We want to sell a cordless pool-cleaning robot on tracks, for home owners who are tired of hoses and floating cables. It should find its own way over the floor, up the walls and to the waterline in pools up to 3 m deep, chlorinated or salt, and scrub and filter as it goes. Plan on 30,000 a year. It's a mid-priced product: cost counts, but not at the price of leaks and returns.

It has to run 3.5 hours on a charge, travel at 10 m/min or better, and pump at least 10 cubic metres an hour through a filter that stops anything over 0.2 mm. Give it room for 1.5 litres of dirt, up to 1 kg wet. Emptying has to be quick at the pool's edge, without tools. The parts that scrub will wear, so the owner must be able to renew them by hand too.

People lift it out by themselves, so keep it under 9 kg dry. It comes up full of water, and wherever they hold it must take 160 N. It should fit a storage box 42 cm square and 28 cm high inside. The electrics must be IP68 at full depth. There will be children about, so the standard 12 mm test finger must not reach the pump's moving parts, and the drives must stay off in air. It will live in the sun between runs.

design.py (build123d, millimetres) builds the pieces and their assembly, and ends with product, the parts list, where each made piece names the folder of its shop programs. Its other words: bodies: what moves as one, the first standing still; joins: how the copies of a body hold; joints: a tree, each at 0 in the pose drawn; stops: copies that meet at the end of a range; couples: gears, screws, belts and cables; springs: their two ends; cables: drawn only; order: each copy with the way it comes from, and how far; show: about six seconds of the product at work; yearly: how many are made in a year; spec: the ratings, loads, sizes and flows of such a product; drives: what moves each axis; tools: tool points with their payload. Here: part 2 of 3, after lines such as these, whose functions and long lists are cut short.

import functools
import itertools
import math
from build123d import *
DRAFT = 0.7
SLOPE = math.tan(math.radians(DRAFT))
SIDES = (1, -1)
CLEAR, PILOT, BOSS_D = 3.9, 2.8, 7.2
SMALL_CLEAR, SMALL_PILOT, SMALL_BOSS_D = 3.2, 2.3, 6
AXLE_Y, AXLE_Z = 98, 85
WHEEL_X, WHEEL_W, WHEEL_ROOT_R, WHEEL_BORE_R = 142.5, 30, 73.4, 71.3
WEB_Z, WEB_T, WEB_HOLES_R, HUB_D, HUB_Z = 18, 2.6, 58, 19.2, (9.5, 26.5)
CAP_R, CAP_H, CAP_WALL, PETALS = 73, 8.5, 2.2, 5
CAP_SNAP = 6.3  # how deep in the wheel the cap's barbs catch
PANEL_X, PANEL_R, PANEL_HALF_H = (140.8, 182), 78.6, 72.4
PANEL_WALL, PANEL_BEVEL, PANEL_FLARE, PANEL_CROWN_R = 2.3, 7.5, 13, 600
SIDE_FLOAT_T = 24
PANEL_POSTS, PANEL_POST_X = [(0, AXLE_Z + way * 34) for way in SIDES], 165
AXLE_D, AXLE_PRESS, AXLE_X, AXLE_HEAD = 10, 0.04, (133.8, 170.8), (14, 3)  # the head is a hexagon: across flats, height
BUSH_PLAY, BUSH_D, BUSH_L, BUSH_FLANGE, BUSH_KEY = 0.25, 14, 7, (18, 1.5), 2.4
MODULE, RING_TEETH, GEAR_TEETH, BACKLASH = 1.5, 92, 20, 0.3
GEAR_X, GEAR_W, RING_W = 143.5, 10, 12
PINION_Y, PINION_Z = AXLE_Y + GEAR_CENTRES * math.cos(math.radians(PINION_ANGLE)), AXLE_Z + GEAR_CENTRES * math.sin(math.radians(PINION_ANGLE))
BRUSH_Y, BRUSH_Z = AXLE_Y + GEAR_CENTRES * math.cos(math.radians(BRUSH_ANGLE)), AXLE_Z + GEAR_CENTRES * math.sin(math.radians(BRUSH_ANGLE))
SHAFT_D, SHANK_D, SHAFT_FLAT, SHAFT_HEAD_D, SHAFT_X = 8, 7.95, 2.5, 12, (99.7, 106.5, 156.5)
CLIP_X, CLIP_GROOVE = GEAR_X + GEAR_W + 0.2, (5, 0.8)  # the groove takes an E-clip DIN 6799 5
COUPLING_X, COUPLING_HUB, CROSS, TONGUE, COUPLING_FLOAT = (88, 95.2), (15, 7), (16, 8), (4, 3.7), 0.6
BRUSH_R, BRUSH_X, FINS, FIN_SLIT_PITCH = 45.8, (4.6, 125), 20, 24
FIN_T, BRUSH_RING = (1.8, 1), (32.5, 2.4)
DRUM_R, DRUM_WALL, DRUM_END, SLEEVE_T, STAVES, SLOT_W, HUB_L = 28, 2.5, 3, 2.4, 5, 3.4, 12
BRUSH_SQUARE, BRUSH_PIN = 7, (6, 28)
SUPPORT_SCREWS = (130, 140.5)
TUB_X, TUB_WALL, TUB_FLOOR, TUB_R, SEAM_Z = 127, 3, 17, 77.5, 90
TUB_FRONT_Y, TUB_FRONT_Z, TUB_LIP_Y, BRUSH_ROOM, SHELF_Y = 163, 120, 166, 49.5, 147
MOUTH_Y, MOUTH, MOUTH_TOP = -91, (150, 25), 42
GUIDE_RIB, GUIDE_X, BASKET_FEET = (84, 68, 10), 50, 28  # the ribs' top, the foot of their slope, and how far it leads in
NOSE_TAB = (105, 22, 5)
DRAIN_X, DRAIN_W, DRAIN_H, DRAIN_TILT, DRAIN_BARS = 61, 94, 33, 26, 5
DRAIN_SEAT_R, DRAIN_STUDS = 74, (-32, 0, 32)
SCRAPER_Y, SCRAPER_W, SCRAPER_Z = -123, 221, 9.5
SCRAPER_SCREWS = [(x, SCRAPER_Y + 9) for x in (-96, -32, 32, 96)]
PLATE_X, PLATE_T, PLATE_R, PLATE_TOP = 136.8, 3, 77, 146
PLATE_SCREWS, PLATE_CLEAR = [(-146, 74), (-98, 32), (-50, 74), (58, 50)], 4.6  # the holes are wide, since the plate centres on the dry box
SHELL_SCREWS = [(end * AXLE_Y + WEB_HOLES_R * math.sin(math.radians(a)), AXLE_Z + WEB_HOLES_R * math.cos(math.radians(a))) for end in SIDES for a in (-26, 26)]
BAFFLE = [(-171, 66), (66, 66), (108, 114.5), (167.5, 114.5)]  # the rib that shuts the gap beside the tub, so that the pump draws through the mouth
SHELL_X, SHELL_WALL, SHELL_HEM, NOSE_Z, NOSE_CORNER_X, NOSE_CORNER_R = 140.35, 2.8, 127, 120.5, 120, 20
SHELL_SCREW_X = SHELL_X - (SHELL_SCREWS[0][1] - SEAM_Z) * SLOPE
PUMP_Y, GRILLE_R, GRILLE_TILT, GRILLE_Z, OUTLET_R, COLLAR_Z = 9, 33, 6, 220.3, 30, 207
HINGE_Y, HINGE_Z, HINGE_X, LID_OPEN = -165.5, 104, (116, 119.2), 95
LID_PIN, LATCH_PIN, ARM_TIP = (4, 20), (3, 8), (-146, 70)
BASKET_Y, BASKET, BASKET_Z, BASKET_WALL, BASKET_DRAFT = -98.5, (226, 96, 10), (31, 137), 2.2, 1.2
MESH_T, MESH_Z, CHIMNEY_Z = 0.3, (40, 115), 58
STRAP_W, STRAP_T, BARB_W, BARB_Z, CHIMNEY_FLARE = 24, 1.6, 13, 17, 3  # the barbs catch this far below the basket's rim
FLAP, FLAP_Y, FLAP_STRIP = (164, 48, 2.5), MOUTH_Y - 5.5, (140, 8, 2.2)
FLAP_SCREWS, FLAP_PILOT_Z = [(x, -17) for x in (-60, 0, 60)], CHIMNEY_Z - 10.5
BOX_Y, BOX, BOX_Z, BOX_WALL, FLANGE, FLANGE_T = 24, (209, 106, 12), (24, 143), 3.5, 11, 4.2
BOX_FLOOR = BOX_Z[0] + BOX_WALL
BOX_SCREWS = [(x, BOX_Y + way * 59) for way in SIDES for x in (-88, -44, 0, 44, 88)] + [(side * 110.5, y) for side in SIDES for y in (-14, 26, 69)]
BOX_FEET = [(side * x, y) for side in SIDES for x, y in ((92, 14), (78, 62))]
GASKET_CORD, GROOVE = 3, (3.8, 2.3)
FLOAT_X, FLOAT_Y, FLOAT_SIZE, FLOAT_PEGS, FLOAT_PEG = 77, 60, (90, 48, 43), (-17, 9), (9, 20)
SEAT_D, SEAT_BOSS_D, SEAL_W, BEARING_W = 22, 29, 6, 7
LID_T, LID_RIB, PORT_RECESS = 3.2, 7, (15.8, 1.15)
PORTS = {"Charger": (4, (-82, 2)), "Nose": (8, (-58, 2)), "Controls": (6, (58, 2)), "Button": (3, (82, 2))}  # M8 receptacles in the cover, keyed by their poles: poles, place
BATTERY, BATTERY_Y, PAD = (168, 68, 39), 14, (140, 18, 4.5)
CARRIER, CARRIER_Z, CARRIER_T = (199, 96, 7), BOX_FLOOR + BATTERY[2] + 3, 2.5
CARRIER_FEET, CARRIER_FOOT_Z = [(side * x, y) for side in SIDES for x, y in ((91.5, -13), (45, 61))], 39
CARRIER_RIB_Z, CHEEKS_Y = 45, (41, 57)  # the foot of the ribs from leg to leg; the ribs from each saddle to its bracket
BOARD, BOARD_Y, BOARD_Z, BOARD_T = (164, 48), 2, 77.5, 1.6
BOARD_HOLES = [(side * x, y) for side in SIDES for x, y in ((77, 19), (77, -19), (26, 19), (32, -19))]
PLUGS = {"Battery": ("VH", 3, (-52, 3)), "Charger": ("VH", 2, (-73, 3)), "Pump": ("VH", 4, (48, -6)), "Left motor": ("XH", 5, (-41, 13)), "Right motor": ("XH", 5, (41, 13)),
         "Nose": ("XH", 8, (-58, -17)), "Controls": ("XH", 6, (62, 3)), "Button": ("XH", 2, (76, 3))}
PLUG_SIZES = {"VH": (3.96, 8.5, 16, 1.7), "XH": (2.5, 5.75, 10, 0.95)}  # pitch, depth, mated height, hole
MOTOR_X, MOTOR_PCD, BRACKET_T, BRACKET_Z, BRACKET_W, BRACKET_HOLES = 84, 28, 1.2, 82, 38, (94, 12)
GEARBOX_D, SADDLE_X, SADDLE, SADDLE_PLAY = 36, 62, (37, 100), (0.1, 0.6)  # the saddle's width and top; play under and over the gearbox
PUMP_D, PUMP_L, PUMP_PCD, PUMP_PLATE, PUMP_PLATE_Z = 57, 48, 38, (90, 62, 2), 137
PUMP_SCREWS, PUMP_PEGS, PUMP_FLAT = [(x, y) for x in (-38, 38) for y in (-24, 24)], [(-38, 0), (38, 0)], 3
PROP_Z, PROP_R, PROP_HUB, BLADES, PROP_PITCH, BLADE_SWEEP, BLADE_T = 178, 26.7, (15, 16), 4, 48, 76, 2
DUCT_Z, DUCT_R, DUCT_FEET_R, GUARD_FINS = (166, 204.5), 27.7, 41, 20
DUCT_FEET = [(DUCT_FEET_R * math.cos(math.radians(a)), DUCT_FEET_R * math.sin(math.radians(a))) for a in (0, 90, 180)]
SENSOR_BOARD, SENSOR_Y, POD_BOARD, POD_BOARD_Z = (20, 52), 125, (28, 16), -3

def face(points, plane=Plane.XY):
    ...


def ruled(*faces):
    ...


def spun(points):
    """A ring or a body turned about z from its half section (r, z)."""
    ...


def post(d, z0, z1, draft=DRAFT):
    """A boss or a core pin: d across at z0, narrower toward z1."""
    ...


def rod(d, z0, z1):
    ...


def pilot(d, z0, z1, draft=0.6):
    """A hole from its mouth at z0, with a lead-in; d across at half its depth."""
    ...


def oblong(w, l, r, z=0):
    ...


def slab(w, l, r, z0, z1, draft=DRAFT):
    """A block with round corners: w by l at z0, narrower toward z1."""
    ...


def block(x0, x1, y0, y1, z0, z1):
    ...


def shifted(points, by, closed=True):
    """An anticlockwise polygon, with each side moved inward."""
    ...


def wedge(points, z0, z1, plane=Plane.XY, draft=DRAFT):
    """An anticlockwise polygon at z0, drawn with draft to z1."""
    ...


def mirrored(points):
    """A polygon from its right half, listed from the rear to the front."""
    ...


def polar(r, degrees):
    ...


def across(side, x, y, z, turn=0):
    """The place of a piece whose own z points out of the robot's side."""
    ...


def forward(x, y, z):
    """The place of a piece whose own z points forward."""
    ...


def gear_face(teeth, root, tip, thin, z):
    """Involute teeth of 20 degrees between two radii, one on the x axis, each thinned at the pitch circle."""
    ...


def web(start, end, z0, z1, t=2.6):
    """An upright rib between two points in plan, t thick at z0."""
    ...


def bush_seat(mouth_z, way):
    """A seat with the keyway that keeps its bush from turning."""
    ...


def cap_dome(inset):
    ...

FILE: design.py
def petal(grow):
    """One of the five dished petals."""
    sections = []
    for z, spread in ((CAP_H - 4.4 - grow, 0), (CAP_H + 1, 6.2 + grow)):
        corners = shifted(mirrored([(3.2, 18), (15.5, 43), (7.5, 57)]), -spread - grow * 0.4)
        sheet = face(corners, Plane.XY.offset(z))
        for corner, r in zip(corners, (3, 20, 6, 6, 20, 3)):
            sheet = sheet.fillet_2d(r + spread / 2, [sheet.vertices().sort_by_distance((*corner, z))[0]])
        sections.append(sheet)
    return Rot(0, 0, -90) * ruled(*sections)


def cap_notch():
    """The narrow notch between two petals."""
    return ruled(face([(36, -0.3), (58, -2.6), (58, 2.6), (36, 0.3)], Plane.XY.offset(CAP_H - 2.7)), face([(19, -0.9), (63, -7), (63, 7), (19, 0.9)], Plane.XY.offset(CAP_H + 0.5)))


def make_cap():
    """Six barbs on its skirt snap behind the bead in the wheel's rim, and let go when the cap is prised."""
    rim, catch, tip = WHEEL_BORE_R, -CAP_SNAP, -CAP_SNAP - 2.6
    with BuildPart() as cap:
        add(cap_dome(0))
        with BuildPart(mode=Mode.SUBTRACT):
            add(cap_dome(CAP_WALL))
            with PolarLocations(0, PETALS):
                add(petal(CAP_WALL * 0.85), mode=Mode.SUBTRACT)
            with PolarLocations(0, PETALS, 180 / PETALS):
                add(wedge([(30, -3), (62, -6), (62, 6), (30, 3)], CAP_H, CAP_H - 4.4, draft=15), mode=Mode.SUBTRACT)
        with PolarLocations(0, PETALS):
            add(petal(0), mode=Mode.SUBTRACT)
        with PolarLocations(0, PETALS, 180 / PETALS):
            add(cap_notch(), mode=Mode.SUBTRACT)
        add(spun([(rim - 2.25, 3.2), (rim - 2.1, tip), (rim - 1.1, tip), (rim - 0.8, tip + 1), (rim - 0.7, 3.2)]))
        barb = spun([(rim - 1.5, tip), (rim - 1.1, tip), (rim - 0.1, catch - 0.9), (rim - 0.1, catch - 0.55), (rim - 0.9, catch + 0.1), (rim - 1.5, catch + 0.1)])
        add([barb & block(-80, 80, polar(rim, a - 3)[1], polar(rim, a + 3)[1], tip - 1, 0) for a in (-60, 0, 60)])
    return cap.part


def panel_outline(inset, z, flare=0):
    """The waisted outline between the two wheels; flare draws its four tips in further."""
    r, h = PANEL_R + inset, PANEL_HALF_H - min(inset, 2.5 + inset / 6)
    top = PANEL_HALF_H - 4.5
    tip = AXLE_Y - math.sqrt(r * r - (top - inset / 6) ** 2) - flare
    edges = []
    for way in SIDES:
        at = lambda u, v: (way * u, way * v, z)
        edges += [Edge.make_line(at(tip, -h), at(tip, inset / 6 - top)), Edge.make_three_point_arc(at(tip, inset / 6 - top), at(AXLE_Y - r, 0), at(tip, top - inset / 6)),
                  Edge.make_line(at(tip, top - inset / 6), at(tip, h)), Edge.make_line(at(tip, h), at(-tip, h))]
    return Face(Wire(edges))


def panel_body(inset):
    """Crowned from top to bottom, with a bevel round each wheel that widens toward the tips."""
    depth = PANEL_X[1] - PANEL_X[0] - inset
    shoulder = panel_outline(inset + 0.5, depth - PANEL_BEVEL + inset / 3)
    with BuildPart() as body:
        add([ruled(panel_outline(inset, -inset / 10), shoulder), ruled(shoulder, panel_outline(10 + inset / 3, depth + 0.2, PANEL_FLARE))])
        with Locations((0, 0, depth - PANEL_CROWN_R)):
            Cylinder(PANEL_CROWN_R, 2 * AXLE_Y, rotation=(0, 90, 0), mode=Mode.INTERSECT)
    return body.solid()


def make_panel():
    """The filler between the wheels; its top and bottom guide the track."""
    depth = PANEL_X[1] - PANEL_X[0]
    with BuildPart() as panel:
        add(panel_body(0))
        add(panel_body(PANEL_WALL), mode=Mode.SUBTRACT)
        with Locations(*((y, z - AXLE_Z) for y, z in PANEL_POSTS)):
            add(post(BOSS_D + 0.4, depth - PANEL_WALL, PANEL_POST_X - PANEL_X[0]))
            add(pilot(PILOT, PANEL_POST_X - PANEL_X[0], depth - PANEL_WALL - 1.5), mode=Mode.SUBTRACT)
    return panel.part


def make_side_float():
    """It lies in a side panel, and grips the posts."""
    with BuildPart() as foam:
        add(ruled(panel_outline(PANEL_WALL + 0.3, 0), panel_outline(PANEL_WALL + 0.8, SIDE_FLOAT_T)))
        with Locations(*((y, z - AXLE_Z) for y, z in PANEL_POSTS)):
            add(post(12.8, 0, SIDE_FLOAT_T), mode=Mode.SUBTRACT)
    return foam.part


def make_bush(shaft=AXLE_D):
    """It slips into its seat."""
    bore, r, (flange, thick) = (shaft + BUSH_PLAY) / 2, BUSH_D / 2 - 0.05, BUSH_FLANGE
    with BuildPart() as bush:
        add(spun([(bore + 0.3, -thick), (flange / 2, -thick), (flange / 2, 0), (r, 0), (r - 0.07, BUSH_L - 0.6), (r - 0.45, BUSH_L), (bore + 0.3, BUSH_L), (bore, BUSH_L - 0.3), (bore, 0.3 - thick)]))
        add(Pos(BUSH_D / 2, 0) * slab(2, BUSH_KEY, 0, -0.1, BUSH_L - 1))
    return bush.part


def make_shaft_bush():
    return make_bush(SHANK_D)


AXLE_L, BRUSH_AXLE_X = AXLE_X[1] - AXLE_X[0], BRUSH_X[1] - DRUM_END
BRUSH_AXLE_L = GEAR_X + GEAR_W - BRUSH_AXLE_X
AXLE_TAP, BRUSH_AXLE_TAP = (5, 4.2, 11, 14), (4, 3.3, 11, 14)  # thread, drill, and their depths


def axle_profile(length):
    """A round head, before it is trimmed, and the shank."""
    r, (flats, high) = (AXLE_D + AXLE_PRESS) / 2, AXLE_HEAD
    head = flats / math.sqrt(3) + 0.1
    return [(0, -high), (head - 0.4, -high), (head, 0.4 - high), (head, 0), (r, 0), (r, length - 0.6), (r - 0.6, length), (0, length)]


def hexagon(flats, z0, z1, draft=0):
    return wedge([polar(flats / math.sqrt(3), 60 * k) for k in range(6)], z0, z1, draft=draft)


def head_socket(z):
    """The wall round an axle's head, which keeps it from turning."""
    flats, high = AXLE_HEAD
    return hexagon(flats + 4.6, z + 0.1, z - high, DRAFT).cut(hexagon(flats + 0.15, z + 0.1, z - high, -DRAFT))


def tapped_end(length, d, drill, tapped, drilled):
    return spun([(0, length), (0, length - drilled - 0.3 * drill), (drill / 2, length - drilled), (drill / 2, length - tapped), (d / 2, length - tapped), (d / 2, length)])


def axle_blank(length):
    with BuildPart() as axle:
        add(spun(axle_profile(length)))
        add(hexagon(AXLE_HEAD[0], -AXLE_HEAD[1], length), mode=Mode.INTERSECT)
    return axle.part


def make_axle():
    """A headed stub axle, a light press in the side plate: 8 MPa round the boss."""
    with BuildPart() as axle:
        add(axle_blank(AXLE_L))
        add(tapped_end(AXLE_L, *AXLE_TAP), mode=Mode.SUBTRACT)
    return axle.part


def make_brush_axle():
    """The brush's journal: its head drives the drum, and its square takes the gear."""
    square = BRUSH_AXLE_L - GEAR_W
    with BuildPart() as axle:
        add(axle_blank(BRUSH_AXLE_L))
        add(rod(2 * AXLE_D, square, BRUSH_AXLE_L).cut(slab(BRUSH_SQUARE, BRUSH_SQUARE, 0, square, BRUSH_AXLE_L, 0)), mode=Mode.SUBTRACT)
        add(tapped_end(BRUSH_AXLE_L, *BRUSH_AXLE_TAP), mode=Mode.SUBTRACT)
    return axle.part


def gear_blank():
    pitch = MODULE * GEAR_TEETH / 2
    with BuildPart() as gear:
        add(ruled(*(gear_face(GEAR_TEETH, pitch - 1.25 * MODULE - z * SLOPE, pitch + MODULE - z * SLOPE, BACKLASH / 2 + 2 * z * SLOPE, z) for z in (0, GEAR_W))))
        for z, way in ((0, 1), (GEAR_W, -1)):
            add(spun([(7.6, z), (10.6, z), (10.4, z + way * 3.8), (7.8, z + way * 3.8)]), mode=Mode.SUBTRACT)
    return gear.part


def make_pinion():
    with BuildPart() as pinion:
        add(gear_blank())
        add([bore & block(-6, 6, -6, SHAFT_FLAT + 0.05, -2, 20) for bore in (rod(SHANK_D + 0.1, -1, GEAR_W + 1), post(SHANK_D + 0.9, 0, 0.6, 45))], mode=Mode.SUBTRACT)
    return pinion.part


def make_brush_gear():
    with BuildPart() as gear:
        add(gear_blank())
        add([slab(BRUSH_SQUARE + 0.15, BRUSH_SQUARE + 0.15, 0, -1, GEAR_W + 1, 0), slab(BRUSH_SQUARE + 1.1, BRUSH_SQUARE + 1.1, 0, 0, 0.6, 45)], mode=Mode.SUBTRACT)
    return gear.part


SHAFT_L, SHAFT_HEAD_L = SHAFT_X[2] - SHAFT_X[0], SHAFT_X[1] - SHAFT_X[0]
SHAFT_SEAT_END, SHAFT_RELIEF, MOTOR_SHAFT = SHAFT_HEAD_L + BEARING_W, (7.6, 1.3), (6, 2.5)  # the relief's diameter and width; the gearmotor's shaft and its flat


def make_drive_shaft():
    """A tongue for the coupling and a seat for the 608 bearing."""
    r, seat, head, (neck, wide) = SHANK_D / 2, SHAFT_D / 2, SHAFT_HEAD_D / 2, SHAFT_RELIEF
    with BuildPart() as shaft:
        add(spun([(0, 0), (head, 0), (head, SHAFT_HEAD_L), (seat, SHAFT_HEAD_L), (seat, SHAFT_SEAT_END), (r, SHAFT_SEAT_END + 0.3), (r, SHAFT_L - 1), (r - 0.4, SHAFT_L), (0, SHAFT_L)]))
        add(rod(SHAFT_D + 1, SHAFT_HEAD_L, SHAFT_HEAD_L + wide).cut(rod(neck, 0, SHAFT_L)), mode=Mode.SUBTRACT)
        add([block(way * TONGUE[0] / 2, way * 8, -8, 8, 0, TONGUE[1]) for way in SIDES], mode=Mode.SUBTRACT)
        add(block(-5, 5, SHAFT_FLAT, 5, GEAR_X - SHAFT_X[0], SHAFT_L), mode=Mode.SUBTRACT)
        add(Pos(0, 0, CLIP_X - SHAFT_X[0]) * rod(SHAFT_D + 1, 0, CLIP_GROOVE[1]).cut(rod(CLIP_GROOVE[0], -1, 2)), mode=Mode.SUBTRACT)
    return shaft.part


DOG_R = COUPLING_HUB[0] / 2 - 3


def hub_bore(z0, z1):
    return rod(MOTOR_SHAFT[0], z0, z1) & block(-4, 4, -4, MOTOR_SHAFT[1] + 0.03, z0, z1)


def hub_dogs(z0, z1):
    return [rod(COUPLING_HUB[0], z0, z1) & block(way * DOG_R, way * 9, -TONGUE[0] / 2, TONGUE[0] / 2, z0, z1) for way in SIDES]


def make_coupling_hub():
    """It sits on the flat of the gearmotor's shaft, and drives the cross by two dogs."""
    d, h = COUPLING_HUB
    with BuildPart() as hub:
        add(rod(d, 0, h))
        add(hub_dogs(h, h + TONGUE[1]))
        add(hub_bore(0, h), mode=Mode.SUBTRACT)
    return hub.part


def cross_notches():
    return [block(way * (DOG_R - COUPLING_FLOAT), way * 9, -TONGUE[0] / 2 - 0.08, TONGUE[0] / 2 + 0.08, 0, TONGUE[1]) for way in SIDES]


def make_coupling_cross():
    """It slides on the hub's dogs one way, and on the shaft's tongue the other."""
    (d, h), (w, deep) = CROSS, TONGUE
    with BuildPart() as cross:
        add(post(d, 0, h))
        add([*cross_notches(), block(-w / 2 - 0.08, w / 2 + 0.08, -9, 9, h - deep, h)], mode=Mode.SUBTRACT)
        add(wedge([(-w / 2, h - 0.7), (w / 2, h - 0.7), (w / 2 + 0.7, h), (-w / 2 - 0.7, h)], -9, 9, Plane.XZ, 0), mode=Mode.SUBTRACT)
        add(post(4, 0, h - deep), mode=Mode.SUBTRACT)
    return cross.part


# ---- Brushes

BRUSH_L, BRUSH_BOSS_END = BRUSH_X[1] - BRUSH_X[0], PLATE_X - PLATE_T - 0.4 - BRUSH_X[0]


def drum_r(z):
    return DRUM_R - z * SLOPE


def drum_ring(inner, outer, z0, z1):
    """A ring that tapers with the drum, between two distances from its outside."""
    return Rot(0, 0, 180) * spun([(drum_r(z0) + inner, z0), (drum_r(z0) + outer, z0), (drum_r(z1) + outer, z1), (drum_r(z1) + inner, z1)])


def half_slot(z):
    return SLOT_W / 2 + (BRUSH_L - z) * SLOPE


def drum_slots(grow, z0, z1):
    """The slots between the drum's staves; the x axis runs through the middle of a stave."""
    half = lambda z: half_slot(z) + grow
    slot = ruled(*(face([(18, -half(z)), (36, -half(z)), (36, half(z)), (18, half(z))], Plane.XY.offset(z)) for z in (z0, z1)))
    return [Rot(0, 0, 360 / STAVES * (k + 0.5)) * slot for k in range(STAVES)]


def stave_arcs(z):
    """Three points on a stave's inside, and three on its outside."""
    return [[(*polar(r, way * (180 / STAVES - math.degrees(math.asin(half_slot(z) / r)))), z) for way in (-1, 0, 1)] for r in (drum_r(z) - DRUM_WALL, drum_r(z))]


def stave_section(z):
    inner, outer = stave_arcs(z)
    return Face(Wire([Edge.make_three_point_arc(*outer), Edge.make_line(outer[2], inner[2]), Edge.make_three_point_arc(*inner[::-1]), Edge.make_line(inner[0], outer[0])]))


def make_brush_core():
    """A drum of five staves between the ring at the robot's middle and an end wall, whose boss takes the axle."""
    (ring_r, ring_w), wall, end = BRUSH_RING, BRUSH_L - DRUM_END, BRUSH_BOSS_END
    with BuildPart() as core:
        with PolarLocations(0, STAVES):
            add(ruled(stave_section(0), stave_section(wall)))
        add(drum_ring(-1, ring_r - DRUM_R, 0, ring_w).cut(*(slot & post(2 * DRUM_R + 0.2, 0, wall) for slot in drum_slots(0, 0, wall))))
        add([post(2 * drum_r(wall), wall, BRUSH_L), post(AXLE_D + 6.4, BRUSH_L, end), head_socket(wall)])
        add(pilot(AXLE_D, wall, end, 0), mode=Mode.SUBTRACT)
        with PolarLocations(17.5, STAVES):
            add(rod(7, wall - 1, BRUSH_L + 1), mode=Mode.SUBTRACT)
    return core.part


def make_brush_hub():
    """It plugs the drum's inner end up to its flange, and runs on the centre pin, which its blind bore keeps in."""
    bore, r, deep = BRUSH_PIN[0] / 2 + 0.13, DRUM_R - DRUM_WALL - 0.25, BRUSH_PIN[1] / 2 + 0.6 - BRUSH_X[0]
    with BuildPart() as hub:
        add(spun([(bore + 0.3, -1.4), (6, -1.4), (6, -1.2), (DRUM_R, -1.2), (DRUM_R, 0), (r, 0), (r - 11 * SLOPE, HUB_L - 1), (r - 0.8, HUB_L), (r - 2, HUB_L), (r - 2.3, 1.2), (5.7, 1.2), (5.55, HUB_L),
                  (0, HUB_L), (0, deep), (bore, deep), (bore + 0.12, -1.1)]))
        add([lug & drum_ring(-DRUM_WALL - 1, -0.4, -1, 3) for lug in drum_slots(-0.2, -0.1, 2.3)])
        with PolarLocations(14.5, 4):
            add(rod(10, -2, 3), mode=Mode.SUBTRACT)
    return hub.part


def make_brush_sleeve():
    """Soft fins, slit into short blades that are staggered from row to row. Each drum has five such segments, so that they leave their mould sideways;
    a segment hooks round both edges of its stave, and is peeled off and renewed by hand"""
    start, hook, lip, (root, tip) = BRUSH_RING[1] + 0.2, (HUB_L + 1, BRUSH_L - DRUM_END - 0.3), 1.5, FIN_T
    foot, count = DRUM_R + SLEEVE_T, FINS // STAVES
    with BuildPart() as sleeve:
        add(drum_ring(0, SLEEVE_T, start, BRUSH_L))
        add([slot & drum_ring(-DRUM_WALL - 0.1, 0.1, *hook) for slot in drum_slots(0, *hook)])
        add([slot & drum_ring(-DRUM_WALL - lip, -DRUM_WALL - 0.05, *hook) for slot in drum_slots(lip, *hook)])
        add(wedge([(0.1, 0), polar(60, -180 / STAVES + 0.1), polar(60, 180 / STAVES - 0.1)], 0, BRUSH_L, draft=0), mode=Mode.INTERSECT)
        fin = wedge([(DRUM_R + 0.4, -root / 2), (BRUSH_R, -tip / 2), (BRUSH_R, tip / 2), (DRUM_R + 0.4, root / 2)], start, BRUSH_L, draft=0)
        for k in range(count):
            slits = [block(foot + 4, 50, -2, 2, z - 0.6, z + 0.6) for z in range(FIN_SLIT_PITCH // (1 + k % 2), int(BRUSH_L) - 5, FIN_SLIT_PITCH)]
            add(Rot(0, 0, 360 / FINS * (k - (count - 1) / 2)) * fin.cut(*slits))
    return sleeve.part


SHELF_Z = BRUSH_Z + BRUSH_ROOM


def support_holes():
    return [Plane.YZ.location.inverse() * Pos(0, y - BRUSH_Y, 0) * pilot(PILOT, BRUSH_ROOM, BRUSH_ROOM - 11.5) for y in SUPPORT_SCREWS]


def make_brush_support():
    """The blade between the two brush halves."""
    first, last = (y - BRUSH_Y for y in SUPPORT_SCREWS)
    with BuildPart() as support:
        with BuildSketch():
            Polygon((-8, 0), (8, 0), (last + 5, BRUSH_ROOM), (first - 5, BRUSH_ROOM), align=None)
            Circle(8)
        extrude(amount=1.6, both=True)
        add([post(12, 0, way * 3) for way in SIDES])
        add([forward(y, 0, 0) * spun([(0, BRUSH_ROOM - 13.5), (3, BRUSH_ROOM - 13.5), (3.5, BRUSH_ROOM - 12.5), (3.5, BRUSH_ROOM - 0.6), (2.9, BRUSH_ROOM), (0, BRUSH_ROOM)]) for y in (first, last)])
        add([rod(BRUSH_PIN[0] - 0.05, -4, 4), *support_holes()], mode=Mode.SUBTRACT)
    return support.part


# ---- Chassis

def tub_flanks(inset):
    return wedge(mirrored([(TUB_X - inset - (SEAM_Z - z) * SLOPE, z) for z in (-30, 160)]), -230, 230, Plane.XZ, 0)


def tub(inset):
    """The chassis in outline: round at the tail, and arched over the brush at the nose."""
    r, room, floor = TUB_R - inset, BRUSH_ROOM + inset, TUB_FLOOR + inset
    tail = lambda a: Vector(-AXLE_Y, AXLE_Z) + Vector(*polar(r, a))
    arch = lambda a: Vector(BRUSH_Y, BRUSH_Z) + Vector(*polar(room, a))
    low = 180 + math.degrees(math.asin((AXLE_Z - floor) / r))
    with BuildPart() as body:
        with BuildSketch(Plane.YZ):
            with BuildLine():
                ThreePointArc(tail(181), tail(210), tail(low))
                Polyline(tail(low), (arch(178).X - 1 - (arch(178).Y - floor) * 0.03, floor), arch(178))
                ThreePointArc(arch(178), arch(145), arch(115))
                Polyline(arch(115), (BRUSH_Y - 11 - inset / 4, arch(90).Y), (SHELF_Y - inset / 2, arch(90).Y), (TUB_FRONT_Y - inset, 114 + inset / 2), (TUB_FRONT_Y - inset + 0.2, 130), (tail(181).X - 0.6, 130), tail(181))
            make_face()
        extrude(amount=TUB_X + 2, both=True)
        add(tub_flanks(inset), mode=Mode.INTERSECT)
    return body.solid()


def tub_rim():
    """What lies over the chassis's rim, which is bevelled at the tail for the lid's swing."""
    return wedge([(-230, SEAM_Z - 0.1), (-175, SEAM_Z - 0.1), (-170.6, SEAM_Z - 3), (80, SEAM_Z - 3), (108, TUB_FRONT_Z), (230, TUB_FRONT_Z), (230, 170), (-230, 170)], -180, 180, Plane.YZ, 0)


def drain_seat(side):
    """The plane of a drain's seat: x across, y up the wall, z into the robot."""
    centre = Vector(side * DRAIN_X, -AXLE_Y, AXLE_Z) + Vector(0, *polar(DRAIN_SEAT_R, 180 + DRAIN_TILT))
    return Plane(centre, (-1, 0, 0), (0, *polar(1, DRAIN_TILT)))


def rearward(side, x, up, w, h, r=0):
    """A core that comes from behind through a drain's seat, x across it and up along it."""
    at = drain_seat(side).from_local_coords((x, up, 0))
    return forward(*at) * slab(w + 0.3, h + 0.3, r, -14, 9)


def drain_recess(side):
    return rearward(side, 0, 0, DRAIN_W, DRAIN_H * math.cos(math.radians(DRAIN_TILT)), 1) & (drain_seat(side).location * block(-60, 60, -40, 40, -30, 0))


def drain_holes():
    holes = []
    for side in SIDES:
        holes += [rearward(side, (k - DRAIN_BARS / 2) * 15.4, -3, 12, 14, 1) for k in range(DRAIN_BARS + 1)]
        holes += [forward(*drain_seat(side).from_local_coords((x, 12, 0))) * rod(3, -10, 9) for x in DRAIN_STUDS]
    return holes


def tub_screw_holes():
    return [across(side, 0, y, z) * pilot(PILOT, PLATE_X - PLATE_T, TUB_X - 5.5) for side in SIDES for y, z in PLATE_SCREWS]


def mouth(*levels):
    """The mouth's outline, drawn through levels: how far out from it, and z."""
    return Pos(0, MOUTH_Y) * ruled(*(oblong(MOUTH[0] + 2 * grow, MOUTH[1] + 2 * grow, 5 + grow, z) for grow, z in levels))


def guide_ribs():
    """Ribs with sloping tops lead the basket on to the mouth's collar, and the dry box on to its feet."""
    floor, lean, play = TUB_FLOOR + TUB_WALL - 1, math.tan(math.radians(BASKET_DRAFT)), 0.3
    basket = lambda size, z: size / 2 - (BASKET_Z[1] - z) * lean + play
    box = lambda size: size / 2 - (BOX_Z[1] - BOX_Z[0]) * SLOPE + play
    (top, knee, lead), low = GUIDE_RIB, BOX_Z[0] + 10
    slope = lambda middle, way, size: [(middle + way * (basket(size, z) + grow), z) for z, grow in ((floor, 0), (knee, 0), (top, lead))]
    foot = lambda middle, size, end: [(middle + box(size) - 0.1, floor), (middle + box(size) + 0.1, low - 4), (middle + box(size) + 3, low), (end, low), (end, floor)]
    rib = lambda profile, at: wedge(profile, at - 2, at + 2, Plane.YZ, 0) & Pos(at, 0) * slab(2.8, 500, 0, floor, top, 0.55)
    ribs = [rib([*slope(BASKET_Y, -1, BASKET[1]), (-180, top), (-180, floor)], 0)]
    for side in SIDES:
        ribs += [rib([*slope(BASKET_Y, 1, BASKET[1]), (BOX_Y - box(BOX[1]) - 4, top), (BOX_Y - box(BOX[1]) + 0.2, floor)], side * GUIDE_X), rib(foot(BOX_Y, BOX[1], 90), side * GUIDE_X)]
        ends = [(foot(0, BOX[0], TUB_X), BOX_Y + 14), *(([*slope(0, 1, BASKET[0]), (TUB_X, top), (TUB_X, floor)], BASKET_Y + way * BASKET_FEET) for way in SIDES)]
        ribs += [Rot(0, 0, -90 * side) * rib(profile, -side * y) for profile, y in ends]
    return [rib & tub(TUB_WALL / 2) for rib in ribs]

def make_chassis():
    floor, w = TUB_FLOOR + TUB_WALL, BASKET[0]
    with BuildPart() as chassis:
        add(tub(0))
        add(tub(TUB_WALL), mode=Mode.SUBTRACT)
        add(tub_rim(), mode=Mode.SUBTRACT)
        add(block(-130, 130, TUB_FRONT_Y - 1, TUB_LIP_Y, TUB_FRONT_Z - 2.4, TUB_FRONT_Z) & tub_flanks(0))  # the lip that shuts the gap under the nose
        for side in SIDES:
            add((drain_seat(side).location * block(-DRAIN_W / 2 - 2, DRAIN_W / 2 + 2, -30, 30, -6, 2.2)) & tub(1))
            add(drain_recess(side), mode=Mode.SUBTRACT)
            add([across(side, 0, y, z) * post(BOSS_D + 0.6, TUB_X - 2, PLATE_X - PLATE_T) for y, z in PLATE_SCREWS])
            add([Pos(side * (w / 2 - 9), BASKET_Y + way * BASKET_FEET) * slab(16, 2.2, 0, floor - 1, BASKET_Z[0]) for way in SIDES])  # the basket stands on these
            add(Pos(side * NOSE_TAB[0], TUB_LIP_Y - 1.2, TUB_FRONT_Z - 2) * slab(NOSE_TAB[1], 2.2, 0, 0, -NOSE_TAB[2], 2))  # the two tabs under the nose
        add(guide_ribs())
        add(drain_holes(), mode=Mode.SUBTRACT)
        with Locations(forward(0, -174, 72)):  # the small slotted lug between the drains
            add(slab(8.4, 13.4, 2, 1.5, -4.5, 6))
            add(slab(3.6, 8, 1, -5, 0, 2), mode=Mode.SUBTRACT)
        add(mouth((2.6, floor - 1), (2.35, MOUTH_TOP - 1.5), (1.1, MOUTH_TOP)))
        add(mouth((0.2, TUB_FLOOR - 1), (-0.1, MOUTH_TOP + 1)), mode=Mode.SUBTRACT)
        with Locations(*BOX_FEET):
            add(post(14, floor - 1, BOX_Z[0], 3))
            add([post(8.6, TUB_FLOOR - 1, BOX_Z[0] - 2.6, 3), rod(CLEAR, 0, 30)], mode=Mode.SUBTRACT)
        with Locations(*SCRAPER_SCREWS):
            add(post(BOSS_D, floor - 1, floor + 9))
            add(pilot(PILOT, TUB_FLOOR, floor + 8), mode=Mode.SUBTRACT)
        with Locations(*((0, y) for y in SUPPORT_SCREWS)):
            add(rod(CLEAR, SHELF_Z - 1, SHELF_Z + 5), mode=Mode.SUBTRACT)
        add(tub_screw_holes(), mode=Mode.SUBTRACT)
    return chassis.part


def make_drain_flap():
    """It hangs on three studs outside its drain: suction shuts it, and the water inside opens it."""
    seat, w, h = Plane((0, 0, 0), drain_seat(1).x_dir, drain_seat(1).z_dir), DRAIN_W / 2 - 1, DRAIN_H / 2
    with BuildPart() as flap:
        with Locations(seat.location):
            add(block(-w, w, 1.2 - h, h - 1.2, -1.2, 0))
            add(wedge([(-38, 9.5), (38, 9.5), (38, 13), (-38, 13)], -1, -3.6, draft=8))
            add([wedge([(x - 5, 1.6 - h), (x + 5, 1.6 - h), (x + 4, 5), (x - 4, 5)], -1, -3.8, draft=8) for x in ((k - DRAIN_BARS / 2) * 16.2 for k in range(DRAIN_BARS + 1))])
        for x in DRAIN_STUDS:
            add(forward(*seat.from_local_coords((x, 12, 0))) * spun([(0, -0.9), (1.45, -0.9), (1.45, 3.4), (2.1, 3.4), (0.8, 7), (0, 7)]))
    return flap.part


def make_scraper():
    """The baffle behind the mouth."""
    with BuildPart() as scraper:
        with BuildSketch(Plane.YZ):
            Polygon((SCRAPER_Y, TUB_FLOOR), (SCRAPER_Y + 0.3, SCRAPER_Z), (SCRAPER_Y + 2.3, SCRAPER_Z), (SCRAPER_Y + 3.2, TUB_FLOOR - 3), (SCRAPER_Y + 15, TUB_FLOOR - 3), (SCRAPER_Y + 15.1, TUB_FLOOR), align=None)
        extrude(amount=SCRAPER_W / 2, both=True)
        with Locations(*SCRAPER_SCREWS):
            add(rod(CLEAR, 0, 20), mode=Mode.SUBTRACT)
    return scraper.part


def plate_outline(inset):
    with BuildSketch() as outline:
        with Locations((0, AXLE_Z)):
            SlotCenterToCenter(2 * AXLE_Y, 2 * (PLATE_R - inset))
        Polygon(*shifted([(-190, -10), (190, -10), (190, TUB_FRONT_Z + 3.5), (144, TUB_FRONT_Z + 3.5), (141, 132), (126, PLATE_TOP), (-145, PLATE_TOP), (-157, 131), (-167.5, 112), (-171, 103), (-171.8, SEAM_Z - 0.3), (-190, SEAM_Z - 0.3)], inset),
                align=None, mode=Mode.INTERSECT)
    return outline.sketch.face()


PLATE_INNER, AXLE_BOSS_X, GEAR_BOSS_X = PLATE_X - PLATE_T, WHEEL_X + HUB_Z[0] - BUSH_FLANGE[1] - 0.2, GEAR_X - 0.4 - BUSH_FLANGE[1]
# Reamed seats that grip the stub axles and the lid's pin: place, diameter, mouth and end
PLATE_SEATS = [*(((way * AXLE_Y, AXLE_Z), AXLE_D, PLATE_INNER, AXLE_BOSS_X) for way in SIDES), ((HINGE_Y, HINGE_Z), LID_PIN[0] - 0.05, PLATE_X, HINGE_X[1] + 0.5)]


def plate_rib(line, end=TUB_X + 1):
    """A rib on a side plate's inner face."""
    return wedge([*shifted(line, -1.1, False), *shifted(line, 1.1, False)[::-1]], PLATE_INNER + 0.1, end)


def lid_stop():
    """The post that the open lid's arm bears on, and the rib under it."""
    u, v = ARM_TIP[0] - HINGE_Y + 0.1, ARM_TIP[1] - HINGE_Z + 0.4
    stop = wedge([(u, v), (u + 12, v), (u + 12, v + 3.4), (u, v + 3.4)], HINGE_X[0], PLATE_INNER + 0.1, draft=-0.6)
    return [Pos(HINGE_Y, HINGE_Z) * Rot(0, 0, LID_OPEN) * piece for piece in (stop, plate_rib([(-41, v + 1.7), (u + 17, v + 1.7)]))]


@functools.cache
def make_side_plate():
    """The right side plate, in the plane of the robot's side: x forward, y up, z outward."""
    inner, boss_end = PLATE_INNER, AXLE_BOSS_X
    with BuildPart() as plate:
        extrude(Pos(0, 0, inner) * plate_outline(0), amount=PLATE_T, dir=(0, 0, 1))
        with BuildPart():
            with Locations((0, AXLE_Z)):
                add(slab(2 * (AXLE_Y + PLATE_R - 0.05), 2 * PLATE_R - 0.1, PLATE_R - 0.1, inner, TUB_X + 0.8))
                add(slab(2 * (AXLE_Y + PLATE_R - 2.6), 2 * (PLATE_R - 2.6), PLATE_R - 2.7, inner, TUB_X, -DRAFT), mode=Mode.SUBTRACT)
            add([block(-200, 100, SEAM_Z - 0.3, 200, 100, 150), block(100, 200, TUB_FRONT_Z - 1, 200, 100, 150), block(0, 150, 100, 200, 100, 150)], mode=Mode.SUBTRACT)
        # Bosses, ribs and holes
        add([plate_rib([(y, 14), (y, 118)]) for y in (-114, -74, -20, 20)])
        add(plate_rib([(-165, 66), (-168.6, HINGE_Z), (-155.5, 129)]))
        add(plate_rib(BAFFLE, TUB_X - 1).cut(across(1, 0, 0, 0).inverse() * tub_flanks(-0.1)))
        for at in ((way * AXLE_Y, AXLE_Z) for way in SIDES):
            add([Pos(*at) * post(17, PLATE_X - 0.1, boss_end), Pos(*at) * head_socket(inner)])
            with Locations(at), PolarLocations(0, 6):
                add(ruled(face([(7, -1.1), (32, -1.1), (32, 1.1), (7, 1.1)], Plane.XY.offset(PLATE_X - 0.1)), face([(7, -0.9), (8.8, -0.9), (8.8, 0.9), (7, 0.9)], Plane.XY.offset(boss_end - 1.5))))
        with Locations((BRUSH_Y, BRUSH_Z)):
            add(post(22, inner + 0.1, TUB_X + 1.4))
            add(post(17.4, inner, TUB_X, -DRAFT), mode=Mode.SUBTRACT)
        with Locations((PINION_Y, PINION_Z)):  # this ring centres the plate on the dry box's seat, so that bush and bearing stand in line
            add(post(SEAT_BOSS_D + 4.4, inner + 0.1, SEAT_END - 4))
            add(pilot(SEAT_BOSS_D - 0.4, SEAT_END - 4, inner), mode=Mode.SUBTRACT)
        with Locations((BRUSH_Y, BRUSH_Z), (PINION_Y, PINION_Z)):
            add(post(19.5, PLATE_X - 0.1, GEAR_BOSS_X))
            add(bush_seat(GEAR_BOSS_X, -1), mode=Mode.SUBTRACT)
        with Locations(*SHELL_SCREWS):
            add([post(BOSS_D + 0.4, inner + 0.1, TUB_X - 1), rod(BOSS_D + 0.4, PLATE_X - 0.1, SHELL_SCREW_X - SHELL_WALL - 0.03)])
            add(pilot(PILOT, SHELL_SCREW_X - SHELL_WALL, TUB_X - 2), mode=Mode.SUBTRACT)
        with Locations((HINGE_Y, HINGE_Z)):
            add(post(9.4, inner + 0.1, HINGE_X[1] + 0.5))
        with Locations(*PANEL_POSTS):
            add(post(13.4, PLATE_X - 0.1, PANEL_POST_X))
            add([post(8.8, inner - 0.1, PANEL_POST_X - 2.5), rod(CLEAR, inner, PANEL_POST_X)], mode=Mode.SUBTRACT)
        add(lid_stop())
        add([Pos(*at) * pilot(d, mouth_x, end_x, 0) for at, d, mouth_x, end_x in PLATE_SEATS], mode=Mode.SUBTRACT)
        add([Pos(*at) * rod(PLATE_CLEAR, inner - 0.1, PLATE_X + 1) for at in PLATE_SCREWS], mode=Mode.SUBTRACT)
    return plate.part


def make_left_side_plate():
    with BuildPart() as plate:
        add(make_side_plate())
        mirror(about=Plane.XZ, mode=Mode.REPLACE)
    return plate.part


def make_float():
    """Two of these on the dry box, and the side floats, leave the robot 0.35 kg under water, shared evenly by its axles;
    these lie high, so that it rights itself as it sinks."""
    w, l, h = FLOAT_SIZE
    with BuildPart() as foam:
        add(slab(w, l, 8, 0, h, 2))
        fillet(foam.edges().group_by(Axis.Z)[-1], 5)
        with Locations(*((x, 0) for x in FLOAT_PEGS)):
            add(post(FLOAT_PEG[0] - 0.7, 0, FLOAT_PEG[1] + 2), mode=Mode.SUBTRACT)
    return foam.part


# ---- Filter basket

def basket_body(inset, z0=BASKET_Z[0], z1=BASKET_Z[1]):
    w, l, r = (size - 2 * inset - 2 * (BASKET_Z[1] - z1) * math.tan(math.radians(BASKET_DRAFT)) for size in (BASKET[0], BASKET[1], 2 * BASKET[2]))
    return Pos(0, BASKET_Y) * slab(w, l, r / 2, z1, z0, BASKET_DRAFT)


def basket_windows():
    """Windows by the way their cores draw out."""
    rows, (w, l, _) = (60, 96), BASKET
    windows = {}
    for way in SIDES:
        windows[0, way] = [Location(Plane((x, BASKET_Y, z), (1, 0, 0), (0, way, 0))) * slab(44, 32, 2, l / 2 + 2, l / 2 - 8, 1) for x in (-75, -25, 25, 75) for z in rows]
        windows[way, 0] = [across(way, 0, BASKET_Y + y, z) * slab(32, 32, 2, w / 2 + 2, w / 2 - 8, 1) for y in (-18.5, 18.5) for z in rows]
    return windows


STRAP_X = BASKET[0] / 2 + 0.2


def strap_notch(side):
    return block(side * (BASKET[0] / 2), side * 130, BASKET_Y - STRAP_W / 2 - 0.6, BASKET_Y + STRAP_W / 2 + 0.6, BASKET_Z[1] - 2.3, BASKET_Z[1])


def chimney(wall):
    """The basket's inlet, which flares at its foot to find the collar."""
    foot = BASKET_Z[0] + wall / 2
    return mouth((2.8 + CHIMNEY_FLARE + wall, foot), (2.8 + wall, foot + CHIMNEY_FLARE), (2.5 + wall, CHIMNEY_Z))


def make_basket():
    top, floor = BASKET_Z[1], BASKET_Z[0] + BASKET_WALL
    barb = wedge([(STRAP_X - 1.2, -BARB_Z), (STRAP_X + 1.5, 0.05 - BARB_Z), (STRAP_X + 1.5, 0.8 - BARB_Z), (STRAP_X - 1.2, 8 - BARB_Z)], -BARB_W / 2, BARB_W / 2, Plane.XZ, 0)
    with BuildPart() as basket:
        add(basket_body(0))
        add(Pos(0, BASKET_Y) * slab(BASKET[0] + 4, BASKET[1] + 4, BASKET[2] + 2, top, top - 2.2))
        add([basket_body(BASKET_WALL, floor, top + 1), basket_body(BASKET_WALL - MESH_T, MESH_Z[0], top + 1)], mode=Mode.SUBTRACT)
        add([window for group in basket_windows().values() for window in group], mode=Mode.SUBTRACT)
        add([strap_notch(side) for side in SIDES], mode=Mode.SUBTRACT)
        with Locations((0, BASKET_Y, top)), PolarLocations(0, 2):
            add(barb)
        add(chimney(BASKET_WALL))
        with Locations(*((x, FLAP_Y + y) for x, y in FLAP_SCREWS)):
            add([post(7.2, floor - 1, CHIMNEY_Z), Pos(0, 4.5) * slab(2, 4, 0, floor - 1, CHIMNEY_Z)])
            add([pilot(SMALL_PILOT, CHIMNEY_Z, FLAP_PILOT_Z), post(4, BASKET_Z[0] - 1, FLAP_PILOT_Z - 2)], mode=Mode.SUBTRACT)
        add(chimney(0), mode=Mode.SUBTRACT)
    return basket.part


def make_basket_mesh():
    with BuildPart() as mesh:
        add(basket_body(BASKET_WALL - MESH_T, *MESH_Z))
        add(basket_body(BASKET_WALL, MESH_Z[0] - 1, MESH_Z[1] + 1), mode=Mode.SUBTRACT)
    return mesh.part


COVER_T, GRIP = 2.4, (100, 10, 24)


def grip_way():
    """The way under the grip, open through the plate."""
    return slab(GRIP[0] - 6, GRIP[1] + 1, 0, -0.1, GRIP[2] - 4)


def strap_line(out):
    """A strap's section, so far out from its inner face: it hangs over the basket's end, and flares into a tab for the finger."""
    return shifted([(STRAP_X, 0.1), (STRAP_X + 0.25, -BARB_Z - 4), (STRAP_X + 4.6, -BARB_Z - 12)], out, closed=False)


def strap_window():
    return block(STRAP_X - 0.5, STRAP_X + 3, -BARB_W / 2 - 0.6, BARB_W / 2 + 0.6, -BARB_Z - 0.2, -2)


def make_basket_cover():
    """A strap at each end snaps over a barb of the basket; about 5 N on its tab lets it go."""
    (w, l, r), inside = BASKET, BASKET[0] / 2 - BASKET_WALL
    strap = wedge([*strap_line(0), *strap_line(STRAP_T)[::-1]], -20, 20, Plane.XZ, 0) & slab(w + 30, STRAP_W, 0, 0.1, -BARB_Z - 13)
    brace = [(GRIP[0] / 2 - 1, COVER_T - 0.1), (w / 2 - 2, COVER_T - 0.1), (w / 2 - 2, COVER_T + 1), (GRIP[0] / 2 - 1, GRIP[2] - 1)]
    with BuildPart() as cover:
        add(slab(w + 4, l + 4, r + 2, 0, COVER_T))
        add(slab(2 * inside, l - w + 2 * inside, r - 2.2, 0, -3))
        add(slab(2 * inside - 3.6, l - w + 2 * inside - 3.6, r - 4, 0, -3.5, -DRAFT), mode=Mode.SUBTRACT)
        with GridLocations(52, 49, 4, 2):
            add(slab(46, 32, 2, COVER_T + 0.1, -0.1), mode=Mode.SUBTRACT)
        add(slab(GRIP[0], GRIP[1], 1, COVER_T - 0.1, GRIP[2]))
        add(grip_way(), mode=Mode.SUBTRACT)
        with PolarLocations(0, 2):
            add(strap.cut(strap_window()))
            add(wedge(brace, -2, 2, Plane.XZ, 0) & slab(w + 4, 2.2, 0, COVER_T - 0.1, GRIP[2]))
    return cover.part


def make_cover_mesh():
    with BuildPart() as mesh:
        add(slab(BASKET[0] - 12, BASKET[1] - 12, 4, 0, -MESH_T, 0))
    return mesh.part


def make_inlet_flap():
    """Silicone of 50 Shore A. The flow lifts it; when the pump stops it falls shut, and keeps the dirt in under the water that stands on it."""
    with BuildPart() as flap:
        with BuildSketch():
            RectangleRounded(*FLAP[:2], 5)
            with Locations(*FLAP_SCREWS):
                Circle(SMALL_CLEAR / 2, mode=Mode.SUBTRACT)
        extrude(amount=FLAP[2])
    return flap.part


def make_flap_strip():
    """It clamps the flap's hinged edge."""
    with BuildPart() as strip:
        add(slab(*FLAP_STRIP[:2], 3, 0, FLAP_STRIP[2]))
        with Locations(*((x, 0) for x, _ in FLAP_SCREWS)):
            add(rod(SMALL_CLEAR, 0, FLAP_STRIP[2]), mode=Mode.SUBTRACT)
    return strip.part


# ---- Dry box

def box_body(inset, z0, z1):
    shrink = 2 * inset + 2 * (BOX_Z[1] - z1) * SLOPE
    return Pos(0, BOX_Y) * slab(BOX[0] - shrink, BOX[1] - shrink, BOX[2] - shrink / 2, z1, z0)


def box_rim(grow, z=0):
    return Pos(0, BOX_Y) * oblong(BOX[0] + 2 * grow, BOX[1] + 2 * grow, BOX[2] + grow, z)


SEAT_BORE, SEAT_END = SEAT_D - 0.03, SHAFT_X[1] + BEARING_W + 2 * SEAL_W + 1


def shaft_seat():
    """The bore for a 608 bearing and two lip seals, pressed in from outside against a shoulder."""
    r, end = SEAT_BORE / 2, SEAT_END
    return spun([(0, 96), (9, 96), (9, SHAFT_X[1]), (r, SHAFT_X[1]), (r, end - 0.8), (r + 0.6, end), (r + 0.6, end + 1), (0, end + 1)])


def make_dry_box():
    top, under = BOX_Z[1], BOX_Z[1] - FLANGE_T
    with BuildPart() as box:
        add(box_body(0, *BOX_Z))
        add(ruled(box_rim(FLANGE, top), box_rim(FLANGE - 0.05, under)))
        add([across(side, 0, PINION_Y, PINION_Z) * post(SEAT_BOSS_D, 102, SEAT_END) for side in SIDES])
        add(box_body(BOX_WALL, BOX_FLOOR, top + 1), mode=Mode.SUBTRACT)
        extrude(box_rim(0.3 + GROOVE[0] / 2, top).cut(box_rim(0.3 - GROOVE[0] / 2, top)), amount=GROOVE[1], dir=(0, 0, -1), mode=Mode.SUBTRACT)
        with Locations(*BOX_SCREWS):
            add(post(BOSS_D, under + 0.1, top - 13))
            add(pilot(PILOT, top, top - 11.5), mode=Mode.SUBTRACT)
        with Locations(*BOX_FEET):
            add(post(BOSS_D + 1.4, BOX_FLOOR - 0.1, BOX_Z[0] + 14.5))
            add(pilot(PILOT, BOX_Z[0], BOX_Z[0] + 11.5), mode=Mode.SUBTRACT)
        with Locations(*CARRIER_FEET):
            add(post(BOSS_D + 0.6, BOX_FLOOR - 0.1, CARRIER_FOOT_Z))
            add(pilot(PILOT, CARRIER_FOOT_Z, BOX_FLOOR), mode=Mode.SUBTRACT)
        for way in SIDES:  # the battery stands between these ribs
            add([Pos(x, BATTERY_Y + way * (BATTERY[1] / 2 + 1.3)) * slab(30, 2.2, 0, BOX_FLOOR - 0.1, BOX_FLOOR + 8) for x in (-55, 0, 55)])
            add(Pos(way * (BATTERY[0] / 2 + 1.3), BATTERY_Y + 20) * slab(2.2, 20, 0, BOX_FLOOR - 0.1, BOX_FLOOR + 8))
        add([across(side, 0, PINION_Y, PINION_Z) * shaft_seat() for side in SIDES], mode=Mode.SUBTRACT)
    return box.part


def make_gasket():
    with BuildPart() as gasket:
        path = box_rim(0.3).outer_wire()
        with BuildSketch(Plane(path @ 0, z_dir=path % 0)):
            Circle(GASKET_CORD / 2)
        sweep(path=path)
    return gasket.part


SEAL_Z = BOX_Z[1] + LID_T
FLOAT_Z, PORT_PLACES = SEAL_Z + LID_RIB, [at for _, at in PORTS.values()]


def make_box_cover():
    """It carries the pump: motor underneath, two lip seals in the tower, and the duct on three posts. The floats stand on its ribs."""
    base, tower = BOX_Z[1], SEAL_Z + 2 * SEAL_W + 1
    with BuildPart() as cover:
        add(ruled(box_rim(FLANGE, base), box_rim(FLANGE - 0.04, SEAL_Z)))
        add(ruled(box_rim(-BOX_WALL - 0.3, base), box_rim(-BOX_WALL - 0.7, base - 3)).cut(ruled(box_rim(-BOX_WALL - 2.4, base), box_rim(-BOX_WALL - 2.3, base - 3))))
        add([Pos(0, y) * slab(196, 2.2, 0, SEAL_Z - 0.1, FLOAT_Z) for y in (-22, 42, 68)] + [Pos(x, 23) * slab(2.2, 91, 0, SEAL_Z - 0.1, FLOAT_Z) for x in (-97, -40, 40, 97)])
        with Locations(*((side * (FLOAT_X + x), FLOAT_Y) for side in SIDES for x in FLOAT_PEGS)):
            add(post(FLOAT_PEG[0], SEAL_Z - 0.1, FLOAT_Z + FLOAT_PEG[1]))
            add(post(FLOAT_PEG[0] - 3.6, FLOAT_Z + FLOAT_PEG[1], SEAL_Z), mode=Mode.SUBTRACT)
        with Locations(*((side * SADDLE_X, PINION_Y) for side in SIDES)):  # they keep the gearmotors in their saddles
            add(slab(2.4, 20, 0, base + 0.1, PINION_Z + GEARBOX_D / 2 + SADDLE_PLAY[1]))
        with Locations((0, PUMP_Y)):
            add(post(SEAT_BOSS_D, SEAL_Z - 0.1, tower))
            add(spun([(0, base - 1), (5.5, base - 1), (5.5, SEAL_Z), (SEAT_D / 2 - 0.12, SEAL_Z), (SEAT_D / 2, tower - 0.8), (SEAT_D / 2 + 0.6, tower), (0, tower)]), mode=Mode.SUBTRACT)
            with Locations(*PUMP_SCREWS):
                add([post(BOSS_D + 1, base + 0.1, PUMP_PLATE_Z + PUMP_PLATE[2]), post(BOSS_D + 1, SEAL_Z - 0.1, SEAL_Z + 7.5)])
                add(pilot(PILOT, PUMP_PLATE_Z + PUMP_PLATE[2], SEAL_Z + 4.8), mode=Mode.SUBTRACT)
            with Locations(*PUMP_PEGS):  # they centre the pump's shaft in its seals
                add([post(4.05, base + 0.1, PUMP_PLATE_Z), post(3.9, PUMP_PLATE_Z, PUMP_PLATE_Z - 0.8, 30)])
            with Locations(*DUCT_FEET):
                add(post(BOSS_D + 0.8, SEAL_Z - 0.1, DUCT_Z[0]))
                add(pilot(PILOT, DUCT_Z[0], SEAL_Z + 1), mode=Mode.SUBTRACT)
        add([Pos(*at) * rod(d, base - 0.1, SEAL_Z + 0.1) for places, d in ((BOX_SCREWS, CLEAR), (PORT_PLACES, 12.3)) for at in places], mode=Mode.SUBTRACT)
        add([Pos(*at) * rod(PORT_RECESS[0], base - 0.1, base + PORT_RECESS[1]) for at in PORT_PLACES], mode=Mode.SUBTRACT)
    return cover.part


BRACKET_SCREWS = [(side * BRACKET_HOLES[0], PINION_Y + way * BRACKET_HOLES[1]) for side in SIDES for way in SIDES]
BATTERY_LEAD = (-52, 31)


def motor_seat(side):
    """A saddle under the gearbox, and the ribs that tie it to the bracket's two bosses."""
    (wide, top), foot, (x, apart) = SADDLE, CARRIER_Z + CARRIER_T - 0.1, BRACKET_HOLES
    saddle = (Pos(side * SADDLE_X, PINION_Y) * slab(2.4, wide, 0, foot, top, 0.55)).cut(across(side, 0, PINION_Y, PINION_Z) * rod(GEARBOX_D + 2 * SADDLE_PLAY[0], 0, MOTOR_X))
    return [saddle, Pos(side * x, PINION_Y) * slab(2.2, 2 * apart, 0, foot, BRACKET_Z), *(Pos(side * (SADDLE_X + x) / 2, y) * slab(x - SADDLE_X, 2.2, 0, foot, BRACKET_Z) for y in CHEEKS_Y)]


def carrier_ribs():
    """Deep ribs round three sides of the battery lead the gearmotors' torque into the legs."""
    (x, rear), (_, front) = CARRIER_FEET[:2]
    return [web(start, end, CARRIER_Z + 0.1, CARRIER_RIB_Z, 2.2) for start, end in (((-x, front), (x, front)), *(((side * x, rear), (side * x, front + 3)) for side in SIDES))]


def make_carrier():
    """It holds the battery down, and carries the main board and the gearmotors."""
    top = CARRIER_Z + CARRIER_T
    with BuildPart() as carrier:
        with Locations((0, BOX_Y)):
            add(slab(*CARRIER, CARRIER_Z, top))
            add(Pos(0, 31) * slab(2.2, 28, 0, top - 0.1, top + 3))
        add(Pos(0, CHEEKS_Y[0]) * slab(170, 2.2, 0, top - 0.1, top + 7))
        add(carrier_ribs())
        underside = carrier.faces().filter_by(Plane.XY).filter_by_position(Axis.Z, CARRIER_Z, CARRIER_Z)[0]
        fillet(underside.inner_wires()[0].edges(), 1)
        add([*motor_seat(1), *motor_seat(-1)])
        with Locations(*CARRIER_FEET):
            add(post(13, CARRIER_Z + 0.1, CARRIER_FOOT_Z))
            add([post(8.6, top + 0.1, CARRIER_FOOT_Z + CARRIER_T), rod(CLEAR, CARRIER_FOOT_Z - 1, CARRIER_Z)], mode=Mode.SUBTRACT)
        for places, z in (([(x, BOARD_Y + y) for x, y in BOARD_HOLES], BOARD_Z), (BRACKET_SCREWS, BRACKET_Z)):
            with Locations(*places):
                add(post(SMALL_BOSS_D + 0.4, top - 0.1, z))
                add(pilot(SMALL_PILOT, z, CARRIER_Z - 1), mode=Mode.SUBTRACT)
        add(Pos(*BATTERY_LEAD) * slab(16, 13, 3, top + 0.1, CARRIER_Z - 0.1), mode=Mode.SUBTRACT)
    return carrier.part


def make_battery_pad():
    """The carrier squeezes it by a third."""
    with BuildPart() as pad:
        with BuildSketch():
            RectangleRounded(*PAD[:2], 4)
        extrude(amount=PAD[2])
    return pad.part


BRACKET_UP, BRACKET_TOP, BRACKET_FOOT, BRACKET_BORE, BRACKET_CORNER = PINION_Z - BRACKET_Z, 16, 15.4, 22.1, 3
MOTOR_HOLES = [polar(MOTOR_PCD / 2, a) for a in (45, 135, 225, 315)]


def make_motor_bracket():
    """x along the motor's axis from the gearbox's face, z up from the foot's underside."""
    t = BRACKET_T
    with BuildPart() as bracket:
        with BuildSketch(Plane.XZ) as section:
            Polygon((0, 0), (BRACKET_FOOT, 0), (BRACKET_FOOT, t), (t, t), (t, BRACKET_UP + BRACKET_TOP), (0, BRACKET_UP + BRACKET_TOP), align=None)
            fillet(section.vertices().sort_by_distance((0, 0))[0], 2 * t)
            fillet(section.vertices().sort_by_distance((t, t))[0], t)
        extrude(amount=BRACKET_W / 2, both=True)
        fillet(bracket.edges().filter_by(Axis.X).group_by(Axis.Z)[-1] + bracket.edges().filter_by(Axis.Z).group_by(Axis.X)[-1], BRACKET_CORNER)
        add([across(1, 0, y, BRACKET_UP + z) * rod(d, -1, t + 1) for (y, z), d in (((0, 0), BRACKET_BORE), *((at, 3.2) for at in MOTOR_HOLES))], mode=Mode.SUBTRACT)
        add([Pos(BRACKET_HOLES[0] - MOTOR_X, way * BRACKET_HOLES[1]) * rod(3.4, -1, t + 1) for way in SIDES], mode=Mode.SUBTRACT)
    return bracket.part


PUMP_HOLES, PUMP_BORE = [polar(PUMP_PCD / 2, a) for a in (0, 90, 180, 270)], 25.1


def make_pump_plate():
    with BuildPart() as plate:
        with BuildSketch():
            RectangleRounded(*PUMP_PLATE[:2], 5)
            Circle(PUMP_BORE / 2, mode=Mode.SUBTRACT)
            with Locations(*PUMP_HOLES):
                Circle(2.25, mode=Mode.SUBTRACT)
            with Locations(*PUMP_SCREWS):
                Circle(CLEAR / 2, mode=Mode.SUBTRACT)
            with Locations(*PUMP_PEGS):
                Circle(2.05, mode=Mode.SUBTRACT)
        extrude(amount=PUMP_PLATE[2])
    return plate.part


def blade(below, above, r0=6.5, r1=PROP_R):
    """A left-handed blade, between two heights about its mean surface."""
    angles = [BLADE_SWEEP * k / 6 for k in range(7)]
    mean = lambda a: 3 + PROP_PITCH * a / 360
    return Solid.make_loft([(Rot(0, 0, -a) * face([(r0, mean(a) + below), (r1, mean(a) + below), (r1, mean(a) + above), (r0, mean(a) + above)], Plane.XZ)).outer_wire() for a in angles])


PROP_SEAT = 13


def make_propeller():
    d, h = PROP_HUB
    with BuildPart() as propeller:
        add(post(d, 0, h))
        with PolarLocations(0, BLADES):
            add(blade(-BLADE_T / 2, BLADE_T / 2))
            add(blade(-30, 0.5, 5.5, 10) & post(d + 0.2, 0, h, -DRAFT))  # under each blade the hub's draft runs the other way
        flat = wedge([(PUMP_FLAT + 0.15, 0), (5, 0), (5, PROP_SEAT), (PUMP_FLAT + 0.02, PROP_SEAT)], -5, 5, Plane.YZ, 0)
        add([post(SHAFT_D + 0.04, PROP_SEAT, 0, -0.6).cut(flat), rod(4.3, 0, h + 1)], mode=Mode.SUBTRACT)
    return propeller.part


def make_duct():
    """A bell mouth and a throat round the propeller; the fins under the bell, 8.5 mm apart, keep fingers out."""
    h = DUCT_Z[1] - DUCT_Z[0]
    with BuildPart() as duct:
        with BuildSketch(Plane.XZ):
            with BuildLine():
                ThreePointArc((DUCT_R + 5.5, 0), (DUCT_R + 1.8, 2.2), (DUCT_R + 0.35, 7))
                Polyline((DUCT_R + 0.35, 7), (DUCT_R, h), (DUCT_R + 2.2, h), (DUCT_R + 2.6, 7), (DUCT_R + 5.5, 2.6), (DUCT_R + 8, 2.6), (DUCT_R + 8.1, 0), (DUCT_R + 5.5, 0))
            make_face()
        revolve(axis=Axis.Z)
        with PolarLocations(DUCT_R + 6, GUARD_FINS):
            add(slab(4, 2, 0, 1.2, FLOAT_Z + 0.8 - DUCT_Z[0]))
        with Locations(*DUCT_FEET):
            add(post(12, 0, 2.6))
            add(rod(CLEAR, -1, 3), mode=Mode.SUBTRACT)
    return duct.part


def bare_board(w, l, holes=()):
    with BuildPart() as board:
        with BuildSketch():
            RectangleRounded(w, l, 2)
            for at, d in holes:
                with Locations(at):
                    Circle(d / 2, mode=Mode.SUBTRACT)
        extrude(amount=BOARD_T)
    return board.part


def plug_pins(series, ways):
    return [(k - (ways - 1) / 2) * PLUG_SIZES[series][0] for k in range(ways)]


def make_main_board():
    pins = [((x + along, y), PLUG_SIZES[series][3]) for series, ways, (x, y) in PLUGS.values() for along in plug_pins(series, ways)]
    return bare_board(*BOARD, [(at, 3.2) for at in BOARD_HOLES] + pins)


def make_sensor_board():
    return bare_board(*SENSOR_BOARD)


def make_control_board():
    return bare_board(*POD_BOARD)


# ---- Bought parts, to their catalogue sizes

def pan_screw(d, length, head, high, point):
    with BuildPart() as screw:
        add(spun([(0, -length), (d * (0.1 if point > 1 else 0.38), -length), (d / 2, point - length), (d / 2, 0), (head / 2, 0), (head / 2, high * 0.55), (head / 3, high), (0, high)]))
        add([block(-a, a, -b, b, high * 0.4, high) for a, b in ((head * 0.26, 0.4), (0.4, head * 0.26))], mode=Mode.SUBTRACT)
    return screw.part


def ring(bore, outside, z0, z1):
    with BuildPart() as part:
        add(spun([(bore / 2, z0), (outside / 2, z0), (outside / 2, z1), (bore / 2, z1)]))
    return part.part


def pin(d, length):
    with BuildPart() as part:
        add(spun([(0, 0), (d * 0.4, 0), (d / 2, d / 10), (d / 2, length - d / 10), (d * 0.4, length), (0, length)]))
    return part.part
